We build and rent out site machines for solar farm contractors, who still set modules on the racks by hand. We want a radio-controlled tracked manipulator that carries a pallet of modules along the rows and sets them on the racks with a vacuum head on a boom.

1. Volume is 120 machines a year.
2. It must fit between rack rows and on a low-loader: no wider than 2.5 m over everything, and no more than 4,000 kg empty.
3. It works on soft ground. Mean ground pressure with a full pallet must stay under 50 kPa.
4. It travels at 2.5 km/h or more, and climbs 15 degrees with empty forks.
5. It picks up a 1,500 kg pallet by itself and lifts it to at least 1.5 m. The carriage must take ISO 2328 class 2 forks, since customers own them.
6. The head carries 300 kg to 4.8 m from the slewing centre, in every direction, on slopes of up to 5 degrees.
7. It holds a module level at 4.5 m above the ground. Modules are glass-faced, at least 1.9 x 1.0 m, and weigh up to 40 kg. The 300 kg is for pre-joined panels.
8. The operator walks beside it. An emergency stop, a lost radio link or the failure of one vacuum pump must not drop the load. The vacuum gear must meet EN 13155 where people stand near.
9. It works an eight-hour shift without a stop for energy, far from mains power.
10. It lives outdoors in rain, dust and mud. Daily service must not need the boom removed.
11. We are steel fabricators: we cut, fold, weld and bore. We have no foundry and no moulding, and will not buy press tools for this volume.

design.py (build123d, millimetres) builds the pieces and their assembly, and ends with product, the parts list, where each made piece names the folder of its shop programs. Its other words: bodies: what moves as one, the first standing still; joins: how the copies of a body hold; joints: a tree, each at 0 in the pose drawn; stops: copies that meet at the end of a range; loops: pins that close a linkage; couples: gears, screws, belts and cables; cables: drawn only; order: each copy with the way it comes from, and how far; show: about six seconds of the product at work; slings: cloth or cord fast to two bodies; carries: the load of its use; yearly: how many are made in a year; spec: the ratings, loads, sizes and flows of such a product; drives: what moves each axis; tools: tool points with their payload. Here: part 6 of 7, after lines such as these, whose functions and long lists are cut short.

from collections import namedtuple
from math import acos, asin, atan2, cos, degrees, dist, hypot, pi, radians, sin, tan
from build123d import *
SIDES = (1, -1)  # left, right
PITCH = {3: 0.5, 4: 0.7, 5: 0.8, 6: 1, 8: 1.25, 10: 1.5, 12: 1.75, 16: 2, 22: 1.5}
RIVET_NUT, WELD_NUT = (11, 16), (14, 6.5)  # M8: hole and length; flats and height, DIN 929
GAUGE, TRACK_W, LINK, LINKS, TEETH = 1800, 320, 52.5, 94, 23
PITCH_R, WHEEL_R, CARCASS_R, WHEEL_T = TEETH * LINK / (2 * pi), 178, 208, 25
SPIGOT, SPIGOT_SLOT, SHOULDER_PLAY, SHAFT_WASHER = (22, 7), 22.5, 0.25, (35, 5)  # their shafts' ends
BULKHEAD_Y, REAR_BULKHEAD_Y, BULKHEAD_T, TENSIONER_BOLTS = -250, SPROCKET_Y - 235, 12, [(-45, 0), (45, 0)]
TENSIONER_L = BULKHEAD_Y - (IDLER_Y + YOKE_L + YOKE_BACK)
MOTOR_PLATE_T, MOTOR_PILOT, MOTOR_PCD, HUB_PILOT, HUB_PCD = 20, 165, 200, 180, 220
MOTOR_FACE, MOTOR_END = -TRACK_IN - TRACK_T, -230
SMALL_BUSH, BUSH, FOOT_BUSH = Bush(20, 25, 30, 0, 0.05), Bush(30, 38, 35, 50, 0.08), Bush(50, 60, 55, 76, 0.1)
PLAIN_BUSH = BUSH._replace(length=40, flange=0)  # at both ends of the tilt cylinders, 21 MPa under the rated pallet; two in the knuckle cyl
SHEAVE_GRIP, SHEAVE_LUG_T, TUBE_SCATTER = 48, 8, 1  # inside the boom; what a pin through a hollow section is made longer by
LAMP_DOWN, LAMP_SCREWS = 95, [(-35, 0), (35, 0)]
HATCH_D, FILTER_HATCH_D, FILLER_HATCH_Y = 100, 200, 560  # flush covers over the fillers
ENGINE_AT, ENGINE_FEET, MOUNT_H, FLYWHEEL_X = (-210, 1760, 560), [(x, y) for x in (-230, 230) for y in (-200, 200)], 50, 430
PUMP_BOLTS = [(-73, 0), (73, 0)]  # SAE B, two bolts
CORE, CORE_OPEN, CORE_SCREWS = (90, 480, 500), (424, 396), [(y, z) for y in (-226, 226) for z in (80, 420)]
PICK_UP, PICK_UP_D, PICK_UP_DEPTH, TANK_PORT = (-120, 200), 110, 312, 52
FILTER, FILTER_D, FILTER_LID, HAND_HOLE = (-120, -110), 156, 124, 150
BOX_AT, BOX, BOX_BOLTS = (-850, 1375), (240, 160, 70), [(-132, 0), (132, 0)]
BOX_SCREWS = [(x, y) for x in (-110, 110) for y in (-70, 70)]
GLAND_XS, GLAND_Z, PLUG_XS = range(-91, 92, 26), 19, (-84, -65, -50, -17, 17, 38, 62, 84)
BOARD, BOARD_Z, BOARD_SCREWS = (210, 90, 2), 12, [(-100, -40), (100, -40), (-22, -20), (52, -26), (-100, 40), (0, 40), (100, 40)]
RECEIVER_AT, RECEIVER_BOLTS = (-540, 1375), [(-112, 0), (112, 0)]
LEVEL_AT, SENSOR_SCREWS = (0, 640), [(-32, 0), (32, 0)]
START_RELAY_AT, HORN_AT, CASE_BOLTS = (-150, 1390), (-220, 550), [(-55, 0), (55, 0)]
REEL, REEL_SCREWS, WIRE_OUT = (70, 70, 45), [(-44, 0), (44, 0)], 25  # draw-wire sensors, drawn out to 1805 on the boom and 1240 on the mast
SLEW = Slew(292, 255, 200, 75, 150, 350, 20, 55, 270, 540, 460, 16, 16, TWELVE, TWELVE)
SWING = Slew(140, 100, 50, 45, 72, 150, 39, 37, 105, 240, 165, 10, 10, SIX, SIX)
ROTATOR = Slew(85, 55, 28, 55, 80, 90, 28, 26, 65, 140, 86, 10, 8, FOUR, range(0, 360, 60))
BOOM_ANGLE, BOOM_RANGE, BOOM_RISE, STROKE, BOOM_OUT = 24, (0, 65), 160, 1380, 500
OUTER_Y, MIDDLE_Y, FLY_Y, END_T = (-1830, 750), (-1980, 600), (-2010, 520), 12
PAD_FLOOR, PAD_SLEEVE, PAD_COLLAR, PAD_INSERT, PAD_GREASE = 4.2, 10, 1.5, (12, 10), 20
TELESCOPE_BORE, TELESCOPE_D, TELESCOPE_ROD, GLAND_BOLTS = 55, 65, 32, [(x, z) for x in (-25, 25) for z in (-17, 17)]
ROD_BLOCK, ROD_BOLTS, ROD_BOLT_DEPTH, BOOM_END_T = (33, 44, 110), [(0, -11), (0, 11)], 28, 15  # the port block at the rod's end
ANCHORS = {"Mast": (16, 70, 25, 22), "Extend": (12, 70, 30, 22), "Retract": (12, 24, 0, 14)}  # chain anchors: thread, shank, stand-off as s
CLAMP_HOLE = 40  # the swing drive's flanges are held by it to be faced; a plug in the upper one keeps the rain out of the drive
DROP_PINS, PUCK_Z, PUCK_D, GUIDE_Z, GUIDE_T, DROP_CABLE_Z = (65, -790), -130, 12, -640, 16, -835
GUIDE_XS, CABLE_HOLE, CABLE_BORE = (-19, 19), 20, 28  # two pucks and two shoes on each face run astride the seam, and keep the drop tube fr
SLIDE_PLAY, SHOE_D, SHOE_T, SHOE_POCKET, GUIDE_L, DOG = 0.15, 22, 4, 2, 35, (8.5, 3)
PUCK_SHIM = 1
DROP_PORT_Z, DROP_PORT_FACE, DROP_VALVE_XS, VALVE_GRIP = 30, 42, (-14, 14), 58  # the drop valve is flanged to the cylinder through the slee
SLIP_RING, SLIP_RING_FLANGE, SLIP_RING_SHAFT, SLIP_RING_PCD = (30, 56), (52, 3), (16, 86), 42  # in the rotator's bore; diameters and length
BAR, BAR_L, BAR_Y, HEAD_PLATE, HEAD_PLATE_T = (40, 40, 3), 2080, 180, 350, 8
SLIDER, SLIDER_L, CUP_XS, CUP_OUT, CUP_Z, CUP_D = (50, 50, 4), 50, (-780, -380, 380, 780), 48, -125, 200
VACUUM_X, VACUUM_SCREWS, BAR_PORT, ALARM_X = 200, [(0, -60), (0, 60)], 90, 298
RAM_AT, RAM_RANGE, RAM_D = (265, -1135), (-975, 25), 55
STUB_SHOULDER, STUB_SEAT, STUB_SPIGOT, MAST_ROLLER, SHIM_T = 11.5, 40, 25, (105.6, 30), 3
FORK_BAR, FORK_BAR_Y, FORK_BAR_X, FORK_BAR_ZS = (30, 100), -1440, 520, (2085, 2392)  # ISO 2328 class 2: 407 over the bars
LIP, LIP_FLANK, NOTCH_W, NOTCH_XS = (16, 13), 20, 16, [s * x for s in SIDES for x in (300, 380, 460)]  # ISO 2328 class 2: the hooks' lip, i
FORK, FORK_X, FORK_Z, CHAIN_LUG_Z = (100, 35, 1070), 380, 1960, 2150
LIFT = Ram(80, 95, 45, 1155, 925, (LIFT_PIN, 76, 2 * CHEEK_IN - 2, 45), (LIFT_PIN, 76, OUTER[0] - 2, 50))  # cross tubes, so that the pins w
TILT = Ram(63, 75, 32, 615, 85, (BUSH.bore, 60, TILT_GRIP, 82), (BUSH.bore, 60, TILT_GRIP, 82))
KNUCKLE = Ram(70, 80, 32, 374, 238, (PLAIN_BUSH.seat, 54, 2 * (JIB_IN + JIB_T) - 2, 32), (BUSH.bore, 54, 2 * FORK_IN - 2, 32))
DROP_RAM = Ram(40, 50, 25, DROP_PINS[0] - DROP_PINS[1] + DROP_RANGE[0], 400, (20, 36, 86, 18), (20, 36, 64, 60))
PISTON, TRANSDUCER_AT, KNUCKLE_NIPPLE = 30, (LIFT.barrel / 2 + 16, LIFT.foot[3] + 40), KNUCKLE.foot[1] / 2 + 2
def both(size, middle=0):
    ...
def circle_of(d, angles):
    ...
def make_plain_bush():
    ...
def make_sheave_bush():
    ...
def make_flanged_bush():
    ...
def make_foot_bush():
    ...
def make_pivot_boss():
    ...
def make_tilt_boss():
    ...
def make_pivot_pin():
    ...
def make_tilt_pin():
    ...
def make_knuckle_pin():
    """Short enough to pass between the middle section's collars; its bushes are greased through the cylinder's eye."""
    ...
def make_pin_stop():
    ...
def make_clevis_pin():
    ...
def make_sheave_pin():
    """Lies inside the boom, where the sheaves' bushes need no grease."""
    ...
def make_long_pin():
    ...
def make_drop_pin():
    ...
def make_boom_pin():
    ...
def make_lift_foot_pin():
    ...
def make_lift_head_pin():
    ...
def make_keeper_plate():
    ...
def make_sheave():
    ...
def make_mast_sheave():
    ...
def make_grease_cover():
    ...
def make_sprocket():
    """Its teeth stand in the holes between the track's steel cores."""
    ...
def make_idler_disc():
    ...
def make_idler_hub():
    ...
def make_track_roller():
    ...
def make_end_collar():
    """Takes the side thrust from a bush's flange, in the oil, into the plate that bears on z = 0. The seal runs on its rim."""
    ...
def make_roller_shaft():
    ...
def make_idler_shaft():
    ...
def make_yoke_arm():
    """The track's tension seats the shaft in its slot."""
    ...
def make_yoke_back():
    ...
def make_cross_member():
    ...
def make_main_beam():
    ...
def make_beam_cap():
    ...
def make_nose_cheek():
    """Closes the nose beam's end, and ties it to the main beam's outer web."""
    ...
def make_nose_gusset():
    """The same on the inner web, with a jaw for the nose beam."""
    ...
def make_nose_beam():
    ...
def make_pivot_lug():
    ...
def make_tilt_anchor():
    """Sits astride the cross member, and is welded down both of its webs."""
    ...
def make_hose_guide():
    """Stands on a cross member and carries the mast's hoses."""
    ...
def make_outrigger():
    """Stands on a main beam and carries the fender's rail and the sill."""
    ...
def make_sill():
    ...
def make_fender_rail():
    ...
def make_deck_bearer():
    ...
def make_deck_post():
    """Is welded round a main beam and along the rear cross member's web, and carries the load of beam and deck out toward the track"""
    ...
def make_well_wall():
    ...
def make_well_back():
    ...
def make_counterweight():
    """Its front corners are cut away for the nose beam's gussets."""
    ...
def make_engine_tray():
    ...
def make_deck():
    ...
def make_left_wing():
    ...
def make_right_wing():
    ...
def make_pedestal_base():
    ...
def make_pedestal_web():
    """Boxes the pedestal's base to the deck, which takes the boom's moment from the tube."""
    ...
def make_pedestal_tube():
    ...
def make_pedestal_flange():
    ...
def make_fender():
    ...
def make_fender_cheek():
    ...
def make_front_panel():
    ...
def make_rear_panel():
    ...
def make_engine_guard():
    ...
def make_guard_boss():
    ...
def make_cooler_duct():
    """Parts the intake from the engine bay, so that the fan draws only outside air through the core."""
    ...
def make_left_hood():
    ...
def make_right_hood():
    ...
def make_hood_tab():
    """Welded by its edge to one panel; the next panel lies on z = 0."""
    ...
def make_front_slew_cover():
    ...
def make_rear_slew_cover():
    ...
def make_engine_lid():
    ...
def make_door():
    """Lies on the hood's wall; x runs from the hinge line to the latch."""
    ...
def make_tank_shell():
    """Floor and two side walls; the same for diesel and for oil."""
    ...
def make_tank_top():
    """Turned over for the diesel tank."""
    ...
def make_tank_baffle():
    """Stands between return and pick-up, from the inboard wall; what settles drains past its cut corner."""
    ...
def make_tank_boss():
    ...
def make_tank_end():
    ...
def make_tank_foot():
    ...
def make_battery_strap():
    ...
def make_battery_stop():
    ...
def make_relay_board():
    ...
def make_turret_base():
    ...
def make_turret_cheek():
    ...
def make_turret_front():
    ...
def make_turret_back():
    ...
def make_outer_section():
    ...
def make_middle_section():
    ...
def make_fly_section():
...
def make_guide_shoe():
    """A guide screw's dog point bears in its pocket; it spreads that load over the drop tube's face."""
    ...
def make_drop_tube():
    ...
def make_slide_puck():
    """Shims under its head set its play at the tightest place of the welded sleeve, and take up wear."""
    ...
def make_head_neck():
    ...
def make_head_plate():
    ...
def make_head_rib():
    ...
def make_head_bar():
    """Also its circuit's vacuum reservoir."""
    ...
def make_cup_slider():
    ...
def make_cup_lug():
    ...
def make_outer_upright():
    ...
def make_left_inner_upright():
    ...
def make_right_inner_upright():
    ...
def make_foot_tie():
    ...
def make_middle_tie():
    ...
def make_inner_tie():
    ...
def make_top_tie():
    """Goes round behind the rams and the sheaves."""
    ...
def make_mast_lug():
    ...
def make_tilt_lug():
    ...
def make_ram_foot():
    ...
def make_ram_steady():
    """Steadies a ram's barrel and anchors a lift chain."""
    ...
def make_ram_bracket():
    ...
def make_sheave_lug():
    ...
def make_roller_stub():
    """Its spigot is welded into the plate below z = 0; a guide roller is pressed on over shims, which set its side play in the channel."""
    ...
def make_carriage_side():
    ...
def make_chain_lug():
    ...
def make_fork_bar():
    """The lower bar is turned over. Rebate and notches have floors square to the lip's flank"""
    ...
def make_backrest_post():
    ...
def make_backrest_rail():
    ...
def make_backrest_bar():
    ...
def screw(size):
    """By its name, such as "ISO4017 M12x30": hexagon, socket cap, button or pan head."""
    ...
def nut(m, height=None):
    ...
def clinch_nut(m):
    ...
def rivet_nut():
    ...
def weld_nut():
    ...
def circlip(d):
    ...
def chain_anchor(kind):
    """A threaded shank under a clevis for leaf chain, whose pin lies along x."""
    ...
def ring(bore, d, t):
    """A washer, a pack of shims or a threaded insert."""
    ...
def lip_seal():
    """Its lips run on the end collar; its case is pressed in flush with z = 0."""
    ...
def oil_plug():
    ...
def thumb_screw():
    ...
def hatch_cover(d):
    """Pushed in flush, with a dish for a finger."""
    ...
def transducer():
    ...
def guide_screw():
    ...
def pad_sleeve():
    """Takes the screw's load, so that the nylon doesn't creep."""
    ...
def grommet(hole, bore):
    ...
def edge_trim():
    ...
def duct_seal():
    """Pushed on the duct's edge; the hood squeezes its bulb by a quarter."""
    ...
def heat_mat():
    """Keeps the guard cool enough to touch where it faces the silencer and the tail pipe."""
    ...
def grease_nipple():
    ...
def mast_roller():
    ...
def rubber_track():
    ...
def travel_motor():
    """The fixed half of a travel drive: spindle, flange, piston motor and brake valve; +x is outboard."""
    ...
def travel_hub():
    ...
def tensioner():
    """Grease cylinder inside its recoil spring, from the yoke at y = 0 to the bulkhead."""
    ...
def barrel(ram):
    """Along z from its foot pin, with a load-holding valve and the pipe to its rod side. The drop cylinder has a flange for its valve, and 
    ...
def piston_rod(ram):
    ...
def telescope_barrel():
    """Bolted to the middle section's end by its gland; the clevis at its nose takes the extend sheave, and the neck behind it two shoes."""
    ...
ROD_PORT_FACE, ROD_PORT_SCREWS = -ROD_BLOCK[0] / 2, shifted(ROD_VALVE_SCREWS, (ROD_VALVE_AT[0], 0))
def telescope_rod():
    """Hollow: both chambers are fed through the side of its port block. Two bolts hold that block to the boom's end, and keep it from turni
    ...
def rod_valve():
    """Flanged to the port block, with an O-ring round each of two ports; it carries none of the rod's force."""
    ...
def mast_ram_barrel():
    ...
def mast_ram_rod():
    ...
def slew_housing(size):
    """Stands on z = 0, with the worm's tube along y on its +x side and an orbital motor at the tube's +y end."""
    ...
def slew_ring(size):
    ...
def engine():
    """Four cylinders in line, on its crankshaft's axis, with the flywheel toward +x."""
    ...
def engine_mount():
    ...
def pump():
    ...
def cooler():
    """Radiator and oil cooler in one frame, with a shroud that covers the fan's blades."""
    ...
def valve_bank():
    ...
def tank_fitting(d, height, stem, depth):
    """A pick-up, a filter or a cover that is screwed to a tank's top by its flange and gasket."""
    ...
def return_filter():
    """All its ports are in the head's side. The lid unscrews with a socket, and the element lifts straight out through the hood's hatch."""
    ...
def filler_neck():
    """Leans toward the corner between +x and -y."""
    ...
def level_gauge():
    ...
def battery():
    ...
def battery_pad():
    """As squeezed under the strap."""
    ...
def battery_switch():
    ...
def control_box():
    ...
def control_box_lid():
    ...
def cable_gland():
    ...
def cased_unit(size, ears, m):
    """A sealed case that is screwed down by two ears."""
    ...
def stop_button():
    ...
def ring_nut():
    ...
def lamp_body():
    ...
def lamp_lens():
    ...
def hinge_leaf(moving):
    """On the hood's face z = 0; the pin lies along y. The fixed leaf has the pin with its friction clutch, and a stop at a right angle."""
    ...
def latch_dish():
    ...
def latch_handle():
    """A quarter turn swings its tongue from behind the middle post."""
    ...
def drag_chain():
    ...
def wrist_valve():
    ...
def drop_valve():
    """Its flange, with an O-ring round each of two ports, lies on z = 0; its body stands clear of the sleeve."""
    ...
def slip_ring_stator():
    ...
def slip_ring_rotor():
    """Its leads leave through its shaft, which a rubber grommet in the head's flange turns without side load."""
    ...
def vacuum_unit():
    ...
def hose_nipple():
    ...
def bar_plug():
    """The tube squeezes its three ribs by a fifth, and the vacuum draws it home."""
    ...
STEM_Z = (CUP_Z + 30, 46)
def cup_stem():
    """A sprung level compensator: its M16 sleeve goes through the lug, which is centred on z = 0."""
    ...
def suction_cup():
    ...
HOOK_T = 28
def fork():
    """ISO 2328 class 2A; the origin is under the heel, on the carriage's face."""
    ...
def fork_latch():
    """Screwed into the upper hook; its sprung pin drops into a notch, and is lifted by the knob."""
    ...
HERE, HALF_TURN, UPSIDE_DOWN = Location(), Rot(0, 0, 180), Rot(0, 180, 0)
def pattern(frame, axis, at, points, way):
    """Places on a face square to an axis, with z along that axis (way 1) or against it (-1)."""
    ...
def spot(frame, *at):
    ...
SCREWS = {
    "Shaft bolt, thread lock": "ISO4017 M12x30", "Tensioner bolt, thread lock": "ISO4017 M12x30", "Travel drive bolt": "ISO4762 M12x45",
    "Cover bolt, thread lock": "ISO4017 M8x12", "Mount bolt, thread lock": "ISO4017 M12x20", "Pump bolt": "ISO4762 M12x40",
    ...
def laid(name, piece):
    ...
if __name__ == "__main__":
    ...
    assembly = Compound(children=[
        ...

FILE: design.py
        *laid("Cross member", make_cross_member()),  # Cross member
        *laid("Main beam", make_main_beam()),  # Main beam
        *laid("Beam cap", make_beam_cap()),  # Beam cap
        *laid("Nose beam", make_nose_beam()),  # Nose beam
        *laid("Nose cheek", make_nose_cheek()),  # Nose cheek
        *laid("Nose gusset", make_nose_gusset()),  # Nose gusset
        *laid("Pivot lug", make_pivot_lug()),  # Pivot lug
        *laid("Tilt anchor", make_tilt_anchor()),  # Tilt anchor
        *laid("Anchor boss", make_tilt_boss()),  # Anchor boss
        *laid("Hose guide", make_hose_guide()),  # Hose guide
        *laid("Outrigger", make_outrigger()),  # Outrigger
        *laid("Sill", make_sill()),  # Sill
        *laid("Fender rail", make_fender_rail()),  # Fender rail
        *laid("Deck post", make_deck_post()),  # Deck post
        *laid("Deck bearer", make_deck_bearer()),  # Deck bearer
        *laid("Well wall", make_well_wall()),  # Well wall
        *laid("Engine tray", make_engine_tray()),  # Engine tray
        *laid("Counterweight", make_counterweight()),  # Counterweight
        *laid("Well back", make_well_back()),  # Well back
        *laid("Pin stop", make_pin_stop()),  # Pin stop
        *laid("Deck", make_deck()),  # Deck
        *laid("Left wing", make_left_wing()),  # Left wing
        *laid("Right wing", make_right_wing()),  # Right wing
        *laid("Battery stop", make_battery_stop()),  # Battery stop
        *laid("Pedestal base", make_pedestal_base()),  # Pedestal base
        *laid("Pedestal web", make_pedestal_web()),  # Pedestal web
        *laid("Pedestal tube", make_pedestal_tube()),  # Pedestal tube
        *laid("Pedestal flange", make_pedestal_flange()),  # Pedestal flange
        *laid("Large grommet", grommet(50, 46)),  # Large grommet
        *laid("Edge trim", edge_trim()),  # Edge trim
        *laid("Idler disc", make_idler_disc()),  # Idler disc
        *laid("Idler hub", make_idler_hub()),  # Idler hub
        *laid("Flanged bush", make_flanged_bush()),  # Flanged bush
        *laid("Idler shaft", make_idler_shaft()),  # Idler shaft
        *laid("Yoke arm", make_yoke_arm()),  # Yoke arm
        *laid("Yoke back", make_yoke_back()),  # Yoke back
        *laid("Track tensioner", tensioner()),  # Track tensioner
        *laid("Tensioner bolt, thread lock", screw(SCREWS["Tensioner bolt, thread lock"])),  # Tensioner bolt, thread lock
        *laid("Shaft bolt, thread lock", screw(SCREWS["Shaft bolt, thread lock"])),  # Shaft bolt, thread lock
        *laid("Grease nipple", grease_nipple()),  # Grease nipple
        *laid("Track roller", make_track_roller()),  # Track roller
        *laid("Roller shaft", make_roller_shaft()),  # Roller shaft
        *laid("End collar", make_end_collar()),  # End collar

        *laid("Roller seal", lip_seal()),  # Roller seal
        *laid("Oil plug", oil_plug()),  # Oil plug
        *laid("Shaft washer", ring(13, *SHAFT_WASHER)),  # Shaft washer
        *laid("Travel motor", travel_motor()),  # Travel motor
        *laid("Travel hub", travel_hub()),  # Travel hub
        *laid("Travel drive bolt", screw(SCREWS["Travel drive bolt"])),  # Travel drive bolt
        *laid("Sprocket", make_sprocket()),  # Sprocket
        *laid("Grease cover", make_grease_cover()),  # Grease cover
        *laid("Cover bolt, thread lock", screw(SCREWS["Cover bolt, thread lock"])),  # Cover bolt, thread lock
        *laid("Rubber track", rubber_track()),  # Rubber track
        *laid("Engine mount", engine_mount()),  # Engine mount
        *laid("Mount bolt, thread lock", screw(SCREWS["Mount bolt, thread lock"])),  # Mount bolt, thread lock
        *laid("Diesel engine", engine()),  # Diesel engine
        *laid("Hydraulic pump", pump()),  # Hydraulic pump
        *laid("Pump bolt", screw(SCREWS["Pump bolt"])),  # Pump bolt
        *laid("Engine bolt, thread lock", screw(SCREWS["Engine bolt, thread lock"])),  # Engine bolt, thread lock
        *laid("Cooler", cooler()),  # Cooler
        *laid("Cooler duct", make_cooler_duct()),  # Cooler duct
        *laid("Duct seal", duct_seal()),  # Duct seal
        *laid("Foot bolt, thread lock", screw(SCREWS["Foot bolt, thread lock"])),  # Foot bolt, thread lock
        *laid("Tank shell", make_tank_shell()),  # Tank shell
        *laid("Tank top", make_tank_top()),  # Tank top
        *laid("Tank end", make_tank_end()),  # Tank end
        *laid("Tank foot", make_tank_foot()),  # Tank foot
        *laid("Tank baffle", make_tank_baffle()),  # Tank baffle
        *laid("Tank boss", make_tank_boss()),  # Tank boss
        *laid("Filler neck", filler_neck()),  # Filler neck
        *laid("Level gauge", level_gauge()),  # Level gauge
        *laid("Gauge bolt", screw("ISO4017 M12x30")),  # Gauge bolt
        *laid("Drain plug", screw("ISO4017 M12x10")),  # Drain plug
        *laid("Tank pick-up", tank_fitting(PICK_UP_D, 70, TANK_PORT - 2, PICK_UP_DEPTH)),  # Tank pick-up
        *laid("Return filter", return_filter()),  # Return filter
        *laid("Tank cover", tank_fitting(FILTER_D, 10, HAND_HOLE - 2, 5)),  # Tank cover
        *laid("Tank screw, thread sealant", screw(SCREWS["Tank screw, thread sealant"])),  # Tank screw, thread sealant
        *laid("Valve bank", valve_bank()),  # Valve bank
        *laid("Battery", battery()),  # Battery
        *laid("Control box", control_box()),  # Control box
        *laid("Radio receiver", cased_unit((200, 140, 70), RECEIVER_BOLTS, 6)),  # Radio receiver
        *laid("Battery switch", battery_switch()),  # Battery switch
        *laid("Inclinometer", cased_unit((48, 44, 26), SENSOR_SCREWS, 4)),  # Inclinometer
        *laid("Length sensor", cased_unit(REEL, REEL_SCREWS, 4)),  # Length sensor
        *laid("Start relay", cased_unit((90, 70, 45), CASE_BOLTS, 6)),  # Start relay
        *laid("Horn", cased_unit((90, 50, 80), CASE_BOLTS, 6)),  # Horn
        *laid("Battery strap", make_battery_strap()),  # Battery strap
        *laid("Battery pad", battery_pad()),  # Battery pad
        *laid("Relay board", make_relay_board()),  # Relay board
        *laid("Valve bolt", screw(SCREWS["Valve bolt"])),  # Valve bolt
        *laid("Case screw, nylon patch", screw(SCREWS["Case screw, nylon patch"])),  # Case screw, nylon patch
        *laid("Sensor screw", screw(SCREWS["Sensor screw"])),  # Sensor screw
        *laid("Board screw", screw(SCREWS["Board screw"])),  # Board screw
        *laid("Cable gland", cable_gland()),  # Cable gland
        *laid("Control box lid", control_box_lid()),  # Control box lid
        *laid("Lid screw", screw(SCREWS["Lid screw"])),  # Lid screw
        *laid("Slew housing", slew_housing(SLEW)),  # Slew housing
        *laid("Slew ring", slew_ring(SLEW)),  # Slew ring
        *laid("Slew bolt", screw(SCREWS["Slew bolt"])),  # Slew bolt
        *laid("Left hood", make_left_hood()),  # Left hood
        *laid("Right hood", make_right_hood()),  # Right hood
        *laid("Front panel", make_front_panel()),  # Front panel
        *laid("Rear panel", make_rear_panel()),  # Rear panel
        *laid("Guard boss", make_guard_boss()),  # Guard boss
        *laid("Engine guard", make_engine_guard()),  # Engine guard
        *laid("Heat mat", heat_mat()),  # Heat mat
        *laid("Front slew cover", make_front_slew_cover()),  # Front slew cover
        *laid("Rear slew cover", make_rear_slew_cover()),  # Rear slew cover
        *laid("Hatch cover", hatch_cover(HATCH_D)),  # Hatch cover
        *laid("Filter hatch cover", hatch_cover(FILTER_HATCH_D)),  # Filter hatch cover
        *laid("Hood tab", make_hood_tab()),  # Hood tab
        *laid("Clinch nut M6", clinch_nut(6)),  # Clinch nut M6
        *laid("Clinch nut M5", clinch_nut(5)),  # Clinch nut M5
        *laid("Stop button", stop_button()),  # Stop button
        *laid("Stop button nut", ring_nut()),  # Stop button nut
        *laid("Panel screw, thread lock", screw(SCREWS["Panel screw, thread lock"])),  # Panel screw, thread lock
        *laid("Door", make_door()),  # Door
        *laid("Latch dish", latch_dish()),  # Latch dish
        *laid("Latch handle", latch_handle()),  # Latch handle
        *laid("Hinge pin leaf", hinge_leaf(False)),  # Hinge pin leaf
        *laid("Hinge door leaf", hinge_leaf(True)),  # Hinge door leaf
        *laid("Door screw, thread lock", screw(SCREWS["Door screw, thread lock"])),  # Door screw, thread lock
        *laid("Hinge screw, thread lock", screw(SCREWS["Hinge screw, thread lock"])),  # Hinge screw, thread lock
        *laid("Engine lid", make_engine_lid()),  # Engine lid
        *laid("Lid thumb screw", thumb_screw()),  # Lid thumb screw
        *laid("Fender", make_fender()),  # Fender
        *laid("Fender cheek", make_fender_cheek()),  # Fender cheek
        *laid("Lamp body", lamp_body()),  # Lamp body
        *laid("Lamp lens", lamp_lens()),  # Lamp lens
        *laid("Rivet nut", rivet_nut()),  # Rivet nut
        *laid("Grommet", grommet(16, 9)),  # Grommet
        *laid("Fender screw, thread lock", screw(SCREWS["Fender screw, thread lock"])),  # Fender screw, thread lock
        *laid("Carriage side", make_carriage_side()),  # Carriage side
        *laid("Fork bar", make_fork_bar()),  # Fork bar
        *laid("Chain lug", make_chain_lug()),  # Chain lug
        *laid("Roller stub", make_roller_stub()),  # Roller stub
        *laid("Mast roller", mast_roller()),  # Mast roller
        *laid("Roller shim", ring(STUB_SEAT + 0.2, 50, SHIM_T)),  # Roller shim
        *laid("Mast chain anchor", chain_anchor("Mast")),  # Mast chain anchor
        *laid("Mast anchor nut", nut(16)),  # Mast anchor nut
        *laid("Left inner upright", make_left_inner_upright()),  # Left inner upright
        *laid("Right inner upright", make_right_inner_upright()),  # Right inner upright
        *laid("Inner tie", make_inner_tie()),  # Inner tie
        *laid("Mast wire lug", make_wire_lug()),  # Mast wire lug
        *laid("Ram bracket", make_ram_bracket()),  # Ram bracket
        *laid("Sheave lug", make_sheave_lug()),  # Sheave lug
        *laid("Sheave", make_sheave()),  # Sheave
        *laid("Mast sheave", make_mast_sheave()),  # Mast sheave
        *laid("Sheave bush", make_sheave_bush()),  # Sheave bush
        *laid("Clevis pin", make_clevis_pin()),  # Clevis pin
        *laid("Circlip 20", circlip(20)),  # Circlip 20
        *laid("Outer upright", make_outer_upright()),  # Outer upright
        *laid("Foot tie", make_foot_tie()),  # Foot tie
        *laid("Middle tie", make_middle_tie()),  # Middle tie
        *laid("Top tie", make_top_tie()),  # Top tie
        *laid("Mast lug", make_mast_lug()),  # Mast lug
        *laid("Tilt lug", make_tilt_lug()),  # Tilt lug
        *laid("Pivot boss", make_pivot_boss()),  # Pivot boss
        *laid("Ram foot", make_ram_foot()),  # Ram foot
        *laid("Ram steady", make_ram_steady()),  # Ram steady
        *laid("Tilt boss", make_tilt_boss()),  # Tilt boss
        *laid("Plain bush", make_plain_bush()),  # Plain bush
        *laid("Mast ram barrel", mast_ram_barrel()),  # Mast ram barrel
        *laid("Mast ram rod", mast_ram_rod()),  # Mast ram rod
        *laid("Ram bolt, thread lock", screw(SCREWS["Ram bolt, thread lock"])),  # Ram bolt, thread lock
        *laid("Pivot pin", make_pivot_pin()),  # Pivot pin
        *laid("Circlip 30", circlip(30)),  # Circlip 30
        *laid("Tilt cylinder barrel", barrel(TILT)),  # Tilt cylinder barrel
        *laid("Tilt cylinder rod", piston_rod(TILT)),  # Tilt cylinder rod
        *laid("Tilt pin", make_tilt_pin()),  # Tilt pin
        *laid("Fork", fork()),  # Fork
        *laid("Fork latch", fork_latch()),  # Fork latch
        *laid("Backrest post", make_backrest_post()),  # Backrest post
        *laid("Backrest rail", make_backrest_rail()),  # Backrest rail
        *laid("Backrest bar", make_backrest_bar()),  # Backrest bar
        *laid("Backrest bolt, thread lock", screw(SCREWS["Backrest bolt, thread lock"])),  # Backrest bolt, thread lock
        *laid("Turret base", make_turret_base()),  # Turret base
        *laid("Turret cheek", make_turret_cheek()),  # Turret cheek
        *laid("Turret front", make_turret_front()),  # Turret front
        *laid("Turret back", make_turret_back()),  # Turret back
        *laid("Fly section", make_fly_section()),  # Fly section
        *laid("Nose plate", make_nose_plate()),  # Nose plate
        *laid("Knuckle lug", make_knuckle_lug()),  # Knuckle lug
        *laid("Jib cheek", make_jib_cheek()),  # Jib cheek
        *laid("Jib flange", make_jib_flange()),  # Jib flange
        *laid("Carrier tube", make_carrier_tube()),  # Carrier tube
        *laid("Fly chain lug", make_fly_chain_lug()),  # Fly chain lug
        *laid("Thin tail pad", make_thin_tail_pad()),  # Thin tail pad
        *laid("Tail shim", make_tail_shim()),  # Tail shim
        *laid("Pad sleeve", pad_sleeve()),  # Pad sleeve
        *laid("Tail pad screw, thread lock", screw(SCREWS["Tail pad screw, thread lock"])),  # Tail pad screw, thread lock
        *laid("Telescope barrel", telescope_barrel()),  # Telescope barrel
        *laid("Telescope rod", telescope_rod()),  # Telescope rod
        *laid("Chain block", make_chain_block()),  # Chain block
        *laid("Extend chain anchor", chain_anchor("Extend")),  # Extend chain anchor
        *laid("Retract chain anchor", chain_anchor("Retract")),  # Retract chain anchor
        *laid("Block bolt, thread lock", screw(SCREWS["Block bolt, thread lock"])),  # Block bolt, thread lock
        *laid("Barrel shoe", make_barrel_shoe()),  # Barrel shoe
        *laid("Dry sheave bush", make_sheave_bush()),  # Dry sheave bush
        *laid("Sheave pin", make_sheave_pin()),  # Sheave pin
        *laid("Middle section", make_middle_section()),  # Middle section
        *laid("Middle end", make_middle_end()),  # Middle end
        *laid("Middle collar", make_middle_collar()),  # Middle collar
        *laid("Middle collar bar", make_middle_collar_bar()),  # Middle collar bar
        *laid("Carrier guide", make_carrier_guide()),  # Carrier guide
        *laid("Tail sheave lug", make_tail_sheave_lug()),  # Tail sheave lug
        *laid("Wire lug", make_wire_lug()),  # Wire lug
        *laid("Wide tail pad", make_wide_tail_pad()),  # Wide tail pad
        *laid("Wide tail shim", make_wide_tail_shim()),  # Wide tail shim
        *laid("Thick tail pad", make_thick_tail_pad()),  # Thick tail pad
        *laid("Gland bolt", screw(SCREWS["Gland bolt"])),  # Gland bolt
        *laid("Thin mouth pad", make_thin_mouth_pad()),  # Thin mouth pad
        *laid("Mouth shim", make_mouth_shim()),  # Mouth shim
        *laid("Pad insert", ring(8, PAD_INSERT[0] + 0.1, PAD_INSERT[1])),  # Pad insert
        *laid("Mouth pad screw, thread lock", screw(SCREWS["Mouth pad screw, thread lock"])),  # Mouth pad screw, thread lock
        *laid("Outer section", make_outer_section()),  # Outer section
        *laid("Boom end", make_boom_end()),  # Boom end
        *laid("Foot bracket", make_foot_bracket()),  # Foot bracket
        *laid("Foot boss", make_foot_boss()),  # Foot boss
        *laid("Foot bush", make_foot_bush()),  # Foot bush
        *laid("Outer collar", make_outer_collar()),  # Outer collar
        *laid("Outer collar bar", make_outer_collar_bar()),  # Outer collar bar
        *laid("Chain tray", make_chain_tray()),  # Chain tray
        *laid("Extend anchor nut", nut(12)),  # Extend anchor nut
        *laid("Hand hole cover", make_hand_hole_cover()),  # Hand hole cover
        *laid("Telescope valve", rod_valve()),  # Telescope valve
        *laid("Telescope valve screw", screw(SCREWS["Telescope valve screw"])),  # Telescope valve screw
        *laid("Rod bolt, thread lock", screw(SCREWS["Rod bolt, thread lock"])),  # Rod bolt, thread lock
        *laid("Thick mouth pad", make_thick_mouth_pad()),  # Thick mouth pad
        *laid("Wide mouth shim", make_wide_mouth_shim()),  # Wide mouth shim
        *laid("Cover screw, thread lock", screw(SCREWS["Cover screw, thread lock"])),  # Cover screw, thread lock
        *laid("Boom pin", make_boom_pin()),  # Boom pin
        *laid("Keeper plate", make_keeper_plate()),  # Keeper plate
        *laid("Keeper screw, thread lock", screw(SCREWS["Keeper screw, thread lock"])),  # Keeper screw, thread lock
        *laid("Lift cylinder barrel", barrel(LIFT)),  # Lift cylinder barrel
        *laid("Lift cylinder rod", piston_rod(LIFT)),  # Lift cylinder rod
        *laid("Pressure transducer", transducer()),  # Pressure transducer
        *laid("Lift foot pin", make_lift_foot_pin()),  # Lift foot pin
        *laid("Lift head pin", make_lift_head_pin()),  # Lift head pin
        *laid("Drag chain", drag_chain()),  # Drag chain
        *laid("Chain screw, thread lock", screw(SCREWS["Chain screw, thread lock"])),  # Chain screw, thread lock
        *laid("Wrist valve", wrist_valve()),  # Wrist valve
        *laid("Valve screw", screw(SCREWS["Valve screw"])),  # Valve screw
        *laid("Knuckle flange", make_knuckle_flange()),  # Knuckle flange
        *laid("Blanking plug", grommet(CLAMP_HOLE, 0)),  # Blanking plug
        *laid("Knuckle side", make_knuckle_side()),  # Knuckle side
        *laid("Knuckle front", make_knuckle_front()),  # Knuckle front
        *laid("Knuckle top", make_knuckle_top()),  # Knuckle top
        *laid("Knuckle pin stop", make_pin_stop()),  # Knuckle pin stop
        *laid("Swing housing", slew_housing(SWING)),  # Swing housing
        *laid("Swing ring", slew_ring(SWING)),  # Swing ring
        *laid("Wrist bolt", screw(SCREWS["Wrist bolt"])),  # Wrist bolt
        *laid("Knuckle cylinder barrel", barrel(KNUCKLE)),  # Knuckle cylinder barrel
        *laid("Knuckle cylinder rod", piston_rod(KNUCKLE)),  # Knuckle cylinder rod
        *laid("Knuckle pin", make_knuckle_pin()),  # Knuckle pin
        *laid("Long pin", make_long_pin()),  # Long pin
        *laid("Pin shim", ring(SMALL_BUSH.bore + 0.2, 28, TUBE_SCATTER)),  # Pin shim
        *laid("Drop tube", make_drop_tube()),  # Drop tube
        *laid("Drop flange", make_drop_flange()),  # Drop flange
        *laid("Slide puck", make_slide_puck()),  # Slide puck
        *laid("Puck shim", ring(13, 19, PUCK_SHIM)),  # Puck shim
        *laid("Drop cylinder barrel", barrel(DROP_RAM)),  # Drop cylinder barrel
        *laid("Wrist grommet", grommet(CABLE_HOLE, 16)),  # Wrist grommet
        *laid("Drop cylinder rod", piston_rod(DROP_RAM)),  # Drop cylinder rod
        *laid("Drop pin", make_drop_pin()),  # Drop pin
        *laid("Swing beam", make_swing_beam()),  # Swing beam
        *laid("Swing cap", make_swing_cap()),  # Swing cap
        *laid("Swing gusset", make_swing_gusset()),  # Swing gusset
        *laid("Swing flange", make_swing_flange()),  # Swing flange
        *laid("Drop sleeve", make_drop_sleeve()),  # Drop sleeve
        *laid("Sleeve cap", make_sleeve_cap()),  # Sleeve cap
        *laid("Guide pad", make_guide_pad()),  # Guide pad
        *laid("Guide lock nut", nut(12, 6)),  # Guide lock nut
        *laid("Guide screw", guide_screw()),  # Guide screw
        *laid("Guide shoe", make_guide_shoe()),  # Guide shoe
        *laid("Drop valve", drop_valve()),  # Drop valve
        *laid("Drop valve screw", screw(SCREWS["Drop valve screw"])),  # Drop valve screw
        *laid("Rotator housing", slew_housing(ROTATOR)),  # Rotator housing
        *laid("Rotator ring", slew_ring(ROTATOR)),  # Rotator ring
        *laid("Slip ring stator", slip_ring_stator()),  # Slip ring stator
        *laid("Slip ring rotor", slip_ring_rotor()),  # Slip ring rotor
        *laid("Drive grommet", grommet(CABLE_BORE, SLIP_RING_SHAFT[0] - 0.5)),  # Drive grommet
        *laid("Head plate", make_head_plate()),  # Head plate
        *laid("Head neck", make_head_neck()),  # Head neck
        *laid("Neck flange", make_neck_flange()),  # Neck flange
        *laid("Head bar", make_head_bar()),  # Head bar
        *laid("Head rib", make_head_rib()),  # Head rib
        *laid("Weld nut", weld_nut()),  # Weld nut
        *laid("Cup slider", make_cup_slider()),  # Cup slider
        *laid("Cup lug", make_cup_lug()),  # Cup lug
        *laid("Cup stem", cup_stem()),  # Cup stem
        *laid("Stem nut", nut(16, 8)),  # Stem nut
        *laid("Suction cup", suction_cup()),  # Suction cup
        *laid("Slider screw, nylon patch", screw(SCREWS["Slider screw, nylon patch"])),  # Slider screw, nylon patch
        *laid("Bar plug", bar_plug()),  # Bar plug
        *laid("Hose nipple", hose_nipple()),  # Hose nipple
        *laid("Vacuum unit", vacuum_unit()),  # Vacuum unit
        *laid("Vacuum alarm", cased_unit((48, 44, 60), SENSOR_SCREWS, 4)),  # Vacuum alarm
        *laid("Vacuum unit screw", screw(SCREWS["Vacuum unit screw"])),  # Vacuum unit screw
        *laid("Neck bolt", screw(SCREWS["Neck bolt"])),  # Neck bolt
    ])


# ---------------------------------------------------------------- Product

STEEL, SHEET, PIN_STEEL, BRONZE, NYLON = "structural steel S355", "steel DC01", "alloy steel 42CrMo4", "phosphor bronze", "PA6"
YELLOW, DARK, BLACK, ZINC = "#f0a01a paint", "#383a44 paint", "#1e1e23 paint", "zinc steel"


def made(material, finish, *names, **more):
    return {name: {"folder": name.lower().replace(" ", "_"), "material": material, "finish": finish, **more} for name in names}


def unit(name, finish, kg, material="steel", **more):
    return {"bought": name, "finish": finish, "material": material, "grams": round(kg * 1000), **more}


def threads(m, axis, span, points=((0, 0),), male=False):
    ends = [[spot(at, 0, 0, 0) for at in pattern(HERE, axis, end, points, 1)] for end in span]
    return [{"male": male, "d": m, "pitch": PITCH[m], "from": a, "to": b} for a, b in zip(*ends)]


def slewing_drive(prefix, name, size, finish, kg):
    return {f"{prefix} housing": unit(name, finish, 0.6 * kg, threads=threads(size.fixed_m, "Z", (0, 2.2 * size.fixed_m), circle_of(size.fixed_pcd, size.fixed_at))),
            f"{prefix} ring": unit(name, finish, 0.4 * kg, threads=threads(size.ring_m, "Z", (size.high, size.high - 2.2 * size.ring_m), circle_of(size.ring_pcd, size.ring_at)))}


def bought_cylinder(prefix, ram, finish, barrel_kg, rod_kg, **barrel_has):
    name = f"hydraulic cylinder, bore {ram.bore}, rod {ram.rod}, stroke {ram.stroke}, 160 bar, with load-holding valve"
    return {f"{prefix} barrel": unit(name, finish, barrel_kg, **barrel_has), f"{prefix} rod": unit(name, "chrome", rod_kg)}


TRAVEL_DRIVE = "travel drive 2600 N m: two-speed axial piston motor 25/16 cm3 that shifts by itself, planetary gearbox 50:1, spring-applied brake 3500 N m at the hub"
TELESCOPE = f"hydraulic cylinder, bore {TELESCOPE_BORE}, rod {TELESCOPE_ROD}, stroke {STROKE}, 160 bar"
MAST_RAM = f"hydraulic cylinder, single acting, bore 45, rod 35, stroke {RAM_RANGE[1] - RAM_RANGE[0]}, 160 bar, with hose-burst valve"
COLLECTOR = "capsule slip ring IP65 with flange, 4 ways of 10 A and 8 of 2 A"
LAMP, HINGE, LATCH, ENCLOSURE = "LED work lamp 12 V 18 W", "stainless torque hinge 60 x 60, 3 N m, with stop", "quarter-turn T-handle latch with detent and key lock", "enclosure IP66 240 x 160 x 74"

product = {
    "name": "Tracked solar panel installation manipulator",
    "yearly": 120,
    "pieces": {
        **made(STEEL, DARK, "Track side", "Track top", "Bulkhead", "Yoke guide", "Motor plate", "Lashing eye", "Idler disc", "Idler hub", "Yoke arm", "Yoke back",
               "Cross member", "Main beam", "Beam cap", "Nose beam", "Pivot lug", "Tilt anchor", "Outrigger", "Sill", "Fender rail", "Deck bearer", "Deck post", "Well wall",
               "Counterweight", "Engine tray", "Deck", "Left wing", "Right wing", "Pedestal base", "Pedestal tube", "Pedestal flange", "Tank foot", "Battery stop",
               "Pedestal web", "Hose guide", "Tank top", "Tank boss", "Well back", "Motor rib", "Pin stop", "Diaphragm", "Track skid", "Nose cheek", "Nose gusset"),
        **made(SHEET, DARK, "Grease cover", "Fender", "Fender cheek", "Front slew cover", "Rear slew cover", "Tank shell", "Tank end", "Tank baffle", "Battery strap",
               "Cooler duct", "Engine guard"),
        **made(SHEET, YELLOW, "Front panel", "Rear panel", "Left hood", "Right hood", "Engine lid", "Door", "Chain tray", "Hand hole cover"),
        **made(STEEL, YELLOW, "Turret base", "Turret cheek", "Turret front", "Turret back", "Outer section", "Middle section", "Fly section", "Boom end", "Foot bracket", "Foot boss",
               "Outer collar", "Outer collar bar", "Middle collar", "Middle collar bar", "Carrier guide", "Middle end", "Tail sheave lug", "Wire lug", "Fly chain lug", "Swing gusset",
               "Chain block", "Hood tab", "Nose plate", "Knuckle lug", "Jib cheek", "Jib flange", "Knuckle side", "Knuckle front", "Knuckle top", "Knuckle flange", "Swing flange", "Swing beam", "Swing cap",
               "Drop sleeve", "Sleeve cap", "Drop tube", "Drop flange", "Neck flange", "Head neck", "Head plate", "Head bar", "Head rib", "Cup slider", "Cup lug", "Guard boss"),
        **made(STEEL, YELLOW, "Guide pad", threads=threads(12, "Z", (GUIDE_T, 0), [(x, 0) for x in GUIDE_XS])),
        **made(STEEL, YELLOW, "Knuckle pin stop", folder="pin_stop"),
        **made(STEEL, BLACK, "Mast wire lug", folder="wire_lug"),
        **made(STEEL, "#55575c paint", "Carrier tube"),
        **made(STEEL, BLACK, "Outer upright", "Left inner upright", "Right inner upright", "Foot tie", "Middle tie", "Inner tie", "Top tie", "Mast lug", "Pivot boss", "Tilt lug", "Ram foot",
               "Ram steady", "Ram bracket", "Sheave lug", "Roller stub", "Carriage side", "Chain lug", "Fork bar", "Backrest post", "Backrest rail", "Backrest bar", "Tilt boss"),
        **made(STEEL, DARK, "Anchor boss", folder="tilt_boss"),
        **made(STEEL, ZINC, "Keeper plate"),
        **made(SHEET, ZINC, "Mouth shim", "Wide mouth shim", "Tail shim", "Wide tail shim"),
        **made("steel C45", DARK, "Sprocket", "Track roller"),
        **made("steel C45", ZINC, "Sheave", "Mast sheave"),
        **made("steel C45", "steel", "Roller shaft", "Idler shaft"),
        **made(PIN_STEEL, ZINC, "Boom pin", "Lift foot pin", "Lift head pin", "Pivot pin", "Tilt pin", "Knuckle pin", "Clevis pin", "Sheave pin", "Long pin", "Drop pin"),
        **made(BRONZE, "bronze", "Plain bush", "Sheave bush", "Flanged bush", "Foot bush", "Guide shoe"),
        **made(NYLON, "black plastic", "Thick mouth pad", "Thin mouth pad", "Wide tail pad", "Thick tail pad", "Thin tail pad", "Slide puck"),
        **made("acetal (POM)", "black plastic", "Barrel shoe"),
        **made("FR4", "green plastic", "Relay board"),
        **made("steel C45", "steel", "End collar"),
        **{name: {"bought": size} for name, size in SCREWS.items()},  # socket cap screws are 12.9, the others 8.8 or 10.9
        "Mast anchor nut": {"bought": "ISO4032 M16"},
        "Extend anchor nut": {"bought": "ISO4032 M12"},
        "Clinch nut M5": {"bought": "CLINCH M5"},
        "Clinch nut M6": {"bought": "CLINCH M6"},
        "Rivet nut": unit("flush rivet nut M8, 11 x 16", ZINC, 0.005, threads=threads(8, "Z", (0, -RIVET_NUT[1]))),
        "Weld nut": unit("hexagon weld nut DIN 929 M8", YELLOW, 0.006, "mild steel S235", threads=threads(8, "Z", (WELD_NUT[1], 0))),
        "Guide lock nut": {"bought": "ISO4035 M12"},
        "Stem nut": {"bought": "ISO4035 M16"},
        "Circlip 20": unit("circlip DIN 471 20 x 1.2", "blackened steel", 0.002, "spring steel"),
        "Circlip 30": unit("circlip DIN 471 30 x 1.5", "blackened steel", 0.004, "spring steel"),
        "Mast chain anchor": unit("anchor bolt M16 for leaf chain BL444", ZINC, 0.19, threads=threads(16, "Z", (0, -ANCHORS["Mast"][1]), male=True)),
        "Extend chain anchor": unit("anchor bolt M12 x 70 for leaf chain BL444", ZINC, 0.1, threads=threads(12, "Z", (0, -ANCHORS["Extend"][1]), male=True)),
        "Retract chain anchor": unit("anchor bolt M12 x 24 for leaf chain BL423", ZINC, 0.05, threads=threads(12, "Z", (0, -ANCHORS["Retract"][1]), male=True)),
        "Dry sheave bush": unit("maintenance-free bronze bush with graphite plugs, 20 x 25 x 30", "bronze", 0.045, BRONZE),
        "Pad insert": unit("knurled steel insert M8, 12 x 10", ZINC, 0.005, threads=threads(8, "Z", (0, PAD_INSERT[1]))),
        "Roller seal": unit("triple-lip mud seal 40 x 52 x 7, NBR", "black rubber", 0.015, "rubber"),
        "Oil plug": unit("taper plug DIN 906 M10 x 1", ZINC, 0.004, threads=[{**t, "pitch": 1} for t in threads(10, "Z", (0, -8), male=True)]),
        "Shaft washer": unit("hardened heavy washer DIN 6340, 13 x 35 x 5", ZINC, 0.032),
        "Roller shim": unit("shims DIN 988 40 x 50, a pack of 1 to 5 as measured", "steel", 0.017),
        "Puck shim": unit("shims DIN 988 13 x 19, a pack of 0.3 to 2 as measured", "steel", 0.001),
        "Pin shim": unit("shim DIN 988 20 x 28 x 1", ZINC, 0.002),
        "Lid thumb screw": unit("knurled thumb screw DIN 653 M6 x 12, nylon patch", "stainless steel", 0.02, "stainless steel 304", threads=threads(6, "Z", (0, -12), male=True)),
        "Hatch cover": unit(f"push-in flush cover for a hole of {HATCH_D}", YELLOW.replace("paint", "plastic"), 0.09, "rubber"),
        "Filter hatch cover": unit(f"push-in flush cover for a hole of {FILTER_HATCH_D}", YELLOW.replace("paint", "plastic"), 0.35, "rubber"),
        "Wrist grommet": unit("push-in grommet for a hole of 20", "black rubber", 0.001, "rubber"),
        "Guide screw": unit("set screw with short dog point, ISO 4028 M12 x 35", ZINC, 0.024, threads=threads(12, "Z", (0, DOG[1] - GUIDE_L), male=True)),
        "Grease nipple": unit("grease nipple DIN 71412 A M10 x 1", ZINC, 0.007, threads=[{**t, "pitch": 1} for t in threads(10, "Z", (0, -5.5), male=True)]),
        "Pad sleeve": unit(f"headed compression limiter 5.3 x {PAD_SLEEVE} x {PAD_FLOOR}", ZINC, 0.004),
        "Grommet": unit("push-in grommet for a hole of 16", "black rubber", 0.001, "rubber"),
        "Large grommet": unit("push-in grommet for a hole of 50", "black rubber", 0.004, "rubber"),
        "Edge trim": unit("push-on edge trim, 750 long", "black rubber", 0.03, "rubber"),
        "Mast roller": unit("sealed mast guide roller bearing 40 x 105.6 x 30", "steel", 1.5),
        "Rubber track": unit(f"rubber track belt {TRACK_W} x {LINK} x {LINKS} with steel cores", "black rubber", 165, "rubber"),
        "Travel motor": unit(TRAVEL_DRIVE, DARK, 26, threads=threads(12, "X", (MOTOR_FACE, MOTOR_FACE + 26), circle_of(MOTOR_PCD, range(0, 360, 45)))),
        "Travel hub": unit(TRAVEL_DRIVE, DARK, 20, threads=threads(12, "X", (-WHEEL_T / 2, -33.5), circle_of(HUB_PCD, range(0, 360, 40)))),
        "Track tensioner": unit("grease track adjuster with recoil spring", DARK, 13,
                                threads=threads(12, "Y", (0, 20), TENSIONER_BOLTS) + threads(12, "Y", (TENSIONER_L, TENSIONER_L - 20), TENSIONER_BOLTS)),
        **bought_cylinder("Lift cylinder", LIFT, BLACK, 25.5, 17, threads=[{**t, "pitch": 1.5} for s in SIDES for t in threads(12, "X", (25 * s, 10 * s), [TRANSDUCER_AT])]),
        **bought_cylinder("Tilt cylinder", TILT, BLACK, 10, 3.2),
        **bought_cylinder("Knuckle cylinder", KNUCKLE, YELLOW, 5.5, 3.2, threads=[{**t, "pitch": 1} for t in threads(10, "Y", (KNUCKLE_NIPPLE, PLAIN_BUSH.seat / 2))]),
        **bought_cylinder("Drop cylinder", DROP_RAM, YELLOW, 5.5, 2.6, threads=threads(6, "Y", (DROP_PORT_FACE, DROP_PORT_FACE - 15), [(x, DROP_PINS[0] - DROP_PORT_Z) for x in DROP_VALVE_XS])),
        "Telescope barrel": unit(TELESCOPE, BLACK, 15, threads=threads(8, "Y", (MIDDLE_Y[1], MIDDLE_Y[1] - 24), GLAND_BOLTS)),
        "Telescope rod": unit(TELESCOPE, "chrome", 8.5, threads=threads(12, "Y", (OUTER_Y[1], OUTER_Y[1] - ROD_BOLT_DEPTH), ROD_BOLTS) + threads(6, "X", (ROD_PORT_FACE, ROD_PORT_FACE + 15), ROD_PORT_SCREWS)),
        "Telescope valve": unit("flanged double load-holding valve, ports G3/8", ZINC, 3),
        "Mast ram barrel": unit(MAST_RAM, BLACK, 8, threads=threads(12, "Z", (0, 26))),
        "Mast ram rod": unit(MAST_RAM, "chrome", 8.5, threads=threads(12, "Z", (0, -26))),
        **slewing_drive("Slew", "worm slewing drive 17 inch, gearbox 102:1, self-locking, with orbital motor 100 cm3 and encoder", SLEW, DARK, 105),
        **slewing_drive("Swing", "worm slewing drive 7 inch, gearbox 73:1, self-locking, with orbital motor 32 cm3 and encoder", SWING, "#8d8a88 paint", 21),
        **slewing_drive("Rotator", "worm slewing drive 3 inch, gearbox 62:1, self-locking, with orbital motor 12 cm3 and encoder", ROTATOR, YELLOW, 10),
        "Diesel engine": unit("diesel engine 2.67 L 37 kW, with starter, 12 V alternator, suction fan, air cleaner and silencer", "#4b5560 paint", 235,
                              threads=threads(12, "X", (FLYWHEEL_X, FLYWHEEL_X - 28), PUMP_BOLTS)),
        "Engine mount": unit("anti-vibration mount 75 x 50, M12", "black rubber", 0.5, threads=threads(12, "Z", (0, 20)) + threads(12, "Z", (MOUNT_H, MOUNT_H - 22))),
        "Hydraulic pump": unit("load-sensing piston pump 32 cm3, SAE B", BLACK, 22),
        "Cooler": unit("radiator and oil cooler with shroud", "aluminium", 24, "aluminium", threads=threads(6, "X", (-CORE[0] / 2, 14 - CORE[0] / 2), CORE_SCREWS)),
        "Duct seal": unit("push-on EPDM edge trim with sponge bulb 8, 2000 long", "black rubber", 0.25, "rubber"),
        "Heat mat": unit("self-adhesive aluminised glass-fibre heat shield mat 540 x 490 x 6, for 500 C", "aluminium", 0.4, "glass"),
        "Valve bank": unit("proportional valve bank, 8 sections, 12 V, with relief and unloading valve, and a leak-free seat valve, shut without current, in the mast lift's section", "#4b5560 paint", 34.5),
        "Wrist valve": unit("proportional valve block, 4 sections, 12 V, with CAN driver", "aluminium", 3, "aluminium"),
        "Drop valve": unit("double load-holding valve", YELLOW, 1.6, "aluminium"),
        "Filler neck": unit("flanged, angled filler neck with vented cap and gasket", "black plastic", 0.3, "PA6"),
        "Level gauge": unit("sight level gauge, 254 between its bolts, with seals", "clear", 0.2, "PA6"),
        "Gauge bolt": unit("banjo bolt M12 x 30 with sealing ring", ZINC, 0.035, threads=threads(12, "Z", (0, -30), male=True)),
        "Drain plug": unit("magnetic drain plug M12 with sealing ring", ZINC, 0.025, threads=threads(12, "Z", (0, -10), male=True)),
        "Tank pick-up": unit("flanged pick-up head with suction pipe, strainer and gasket", "aluminium", 1.2, "aluminium"),
        "Return filter": unit("tank-top return filter 100 L/min, with drain ports past its element, and gasket", "aluminium", 3, "aluminium"),

        "Tank cover": unit(f"clean-out cover for a hole of {HAND_HOLE}, with gasket", "aluminium", 0.8, "aluminium"),
        "Battery": unit("starter battery 12 V 100 Ah", "black plastic", 24, "PP"),
        "Battery switch": unit("battery master switch 12 V 300 A, with a 30 A fuse for its auxiliary output", "#d0301e plastic", 0.3, "PA6"),
        "Battery pad": unit("self-adhesive cellular rubber strip 30 x 4", "black rubber", 0.02, "rubber"),
        "Control box": unit(ENCLOSURE, "light grey plastic", 0.5, "PC", threads=threads(4, "Z", (BOX[2], BOX[2] - 14), BOX_SCREWS) + threads(3, "Z", (BOARD_Z, 3), BOARD_SCREWS) +
                            [{**t, "pitch": 1.5} for t in threads(16, "Y", (-BOX[1] / 2, 4 - BOX[1] / 2), [(x, GLAND_Z) for x in GLAND_XS])]),
        "Control box lid": unit("lid with gasket for " + ENCLOSURE, "light grey plastic", 0.2, "PC"),
        "Cable gland": {"bought": "GLAND M16"},
        "Radio receiver": unit("radio remote control receiver and crane controller 12 V, with two stop contacts, load-moment limiter, CAN and 24 valve drivers", "#e0b020 plastic", 1.4, "PA6"),
        "Length sensor": unit("draw-wire sensor 2300 mm, CAN, 12 V", "black plastic", 0.4, "PA6"),
        "Pressure transducer": unit("pressure transducer 250 bar, M12 x 1.5, 12 V", "stainless steel", 0.07, "stainless steel 304", threads=[{**t, "pitch": 1.5} for t in threads(12, "Z", (0, -12), male=True)]),
        "Start relay": unit("starter and glow plug relay unit 12 V, 2 x 70 A, fused", "black plastic", 0.25, "PA6"),
        "Horn": unit("horn 12 V 6 W, 105 dB", "black plastic", 0.2, "PA6"),
        "Vacuum alarm": unit("vacuum warning unit 12 V, with flashing lamp, sounder and stand-by cell", "#d0301e plastic", 0.15, "PA6"),
        "Inclinometer": unit("inclinometer, two axes, CAN, 12 V", "black plastic", 0.15, "PA6"),
        "Stop button": unit("emergency stop button 22 mm, 12 V 6 A", "#d0301e plastic", 0.08, "PA6", threads=threads(22, "Z", (0, -20), male=True)),
        "Stop button nut": unit("ring nut M22 x 1.5", "black plastic", 0.005, "PA6", threads=threads(22, "Z", (0, 8))),
        "Lamp body": unit(LAMP, "#6b6d72 paint", 0.4, "aluminium", threads=threads(6, "Z", (0, 14), LAMP_SCREWS)),
        "Lamp lens": unit(LAMP, "white plastic", 0.08, "PC"),
        "Hinge pin leaf": unit(HINGE, "chrome", 0.09, "stainless steel 304"),
        "Hinge door leaf": unit(HINGE, "chrome", 0.05, "stainless steel 304"),
        "Latch dish": unit(LATCH, "chrome", 0.2, "stainless steel 304"),
        "Latch handle": unit(LATCH, "chrome", 0.12, "stainless steel 304"),
        "Drag chain": unit("drag chain 80 x 40, radius 90, with end brackets", "black plastic", 3, "PA6"),
        "Vacuum unit": unit("two-stage diaphragm vacuum pump 12 V 48 W, -85 kPa, with filter, check valve, release valve, vacuum switch and gauge", YELLOW, 2.6, "aluminium", threads=threads(6, "Z", (0, 16), VACUUM_SCREWS)),
        "Slip ring stator": unit(COLLECTOR, "aluminium", 0.08, "aluminium"),
        "Slip ring rotor": unit(COLLECTOR, "aluminium", 0.05, "aluminium"),
        "Drive grommet": unit(f"push-in grommet for a hole of {CABLE_BORE}", "black rubber", 0.004, "rubber"),
        "Hose nipple": unit("hose nipple M8 with sealing ring", "brass", 0.01, "brass", threads=threads(8, "Z", (0, -WELD_NUT[1]), male=True)),
        "Blanking plug": unit(f"push-in EPDM blanking plug for a hole of {CLAMP_HOLE}", "black rubber", 0.012, "rubber"),
        "Bar plug": unit("ribbed EPDM sealing plug for square tube 40 x 3", "black rubber", 0.03, "rubber"),
        "Cup stem": unit("sprung level compensator M16, stroke 30", ZINC, 0.2, threads=threads(16, "Z", (-HEAD_PLATE_T / 2, 24), male=True) + threads(12, "Z", (STEM_Z[0], STEM_Z[0] - 12), male=True)),
        "Suction cup": unit(f"suction cup {CUP_D} mm, non-marking silicone on an aluminium plate", "#dcd8d0 plastic", 0.46, "silicone", threads=threads(12, "Z", (30, 15))),
        "Fork": unit("forged fork ISO 2328 2A, 100 x 35 x 1070", BLACK, 40, threads=threads(16, "Z", both(HOOK_T, FORK_BAR_ZS[1] + FORK_BAR[1] / 2 - FORK_Z + HOOK_T / 2), [(0, LIP[0] / 2)])),
        "Fork latch": unit("sprung latch pin for class 2 forks, M16", ZINC, 0.12, threads=threads(16, "Z", (0, 4 - HOOK_T), male=True)),
    },
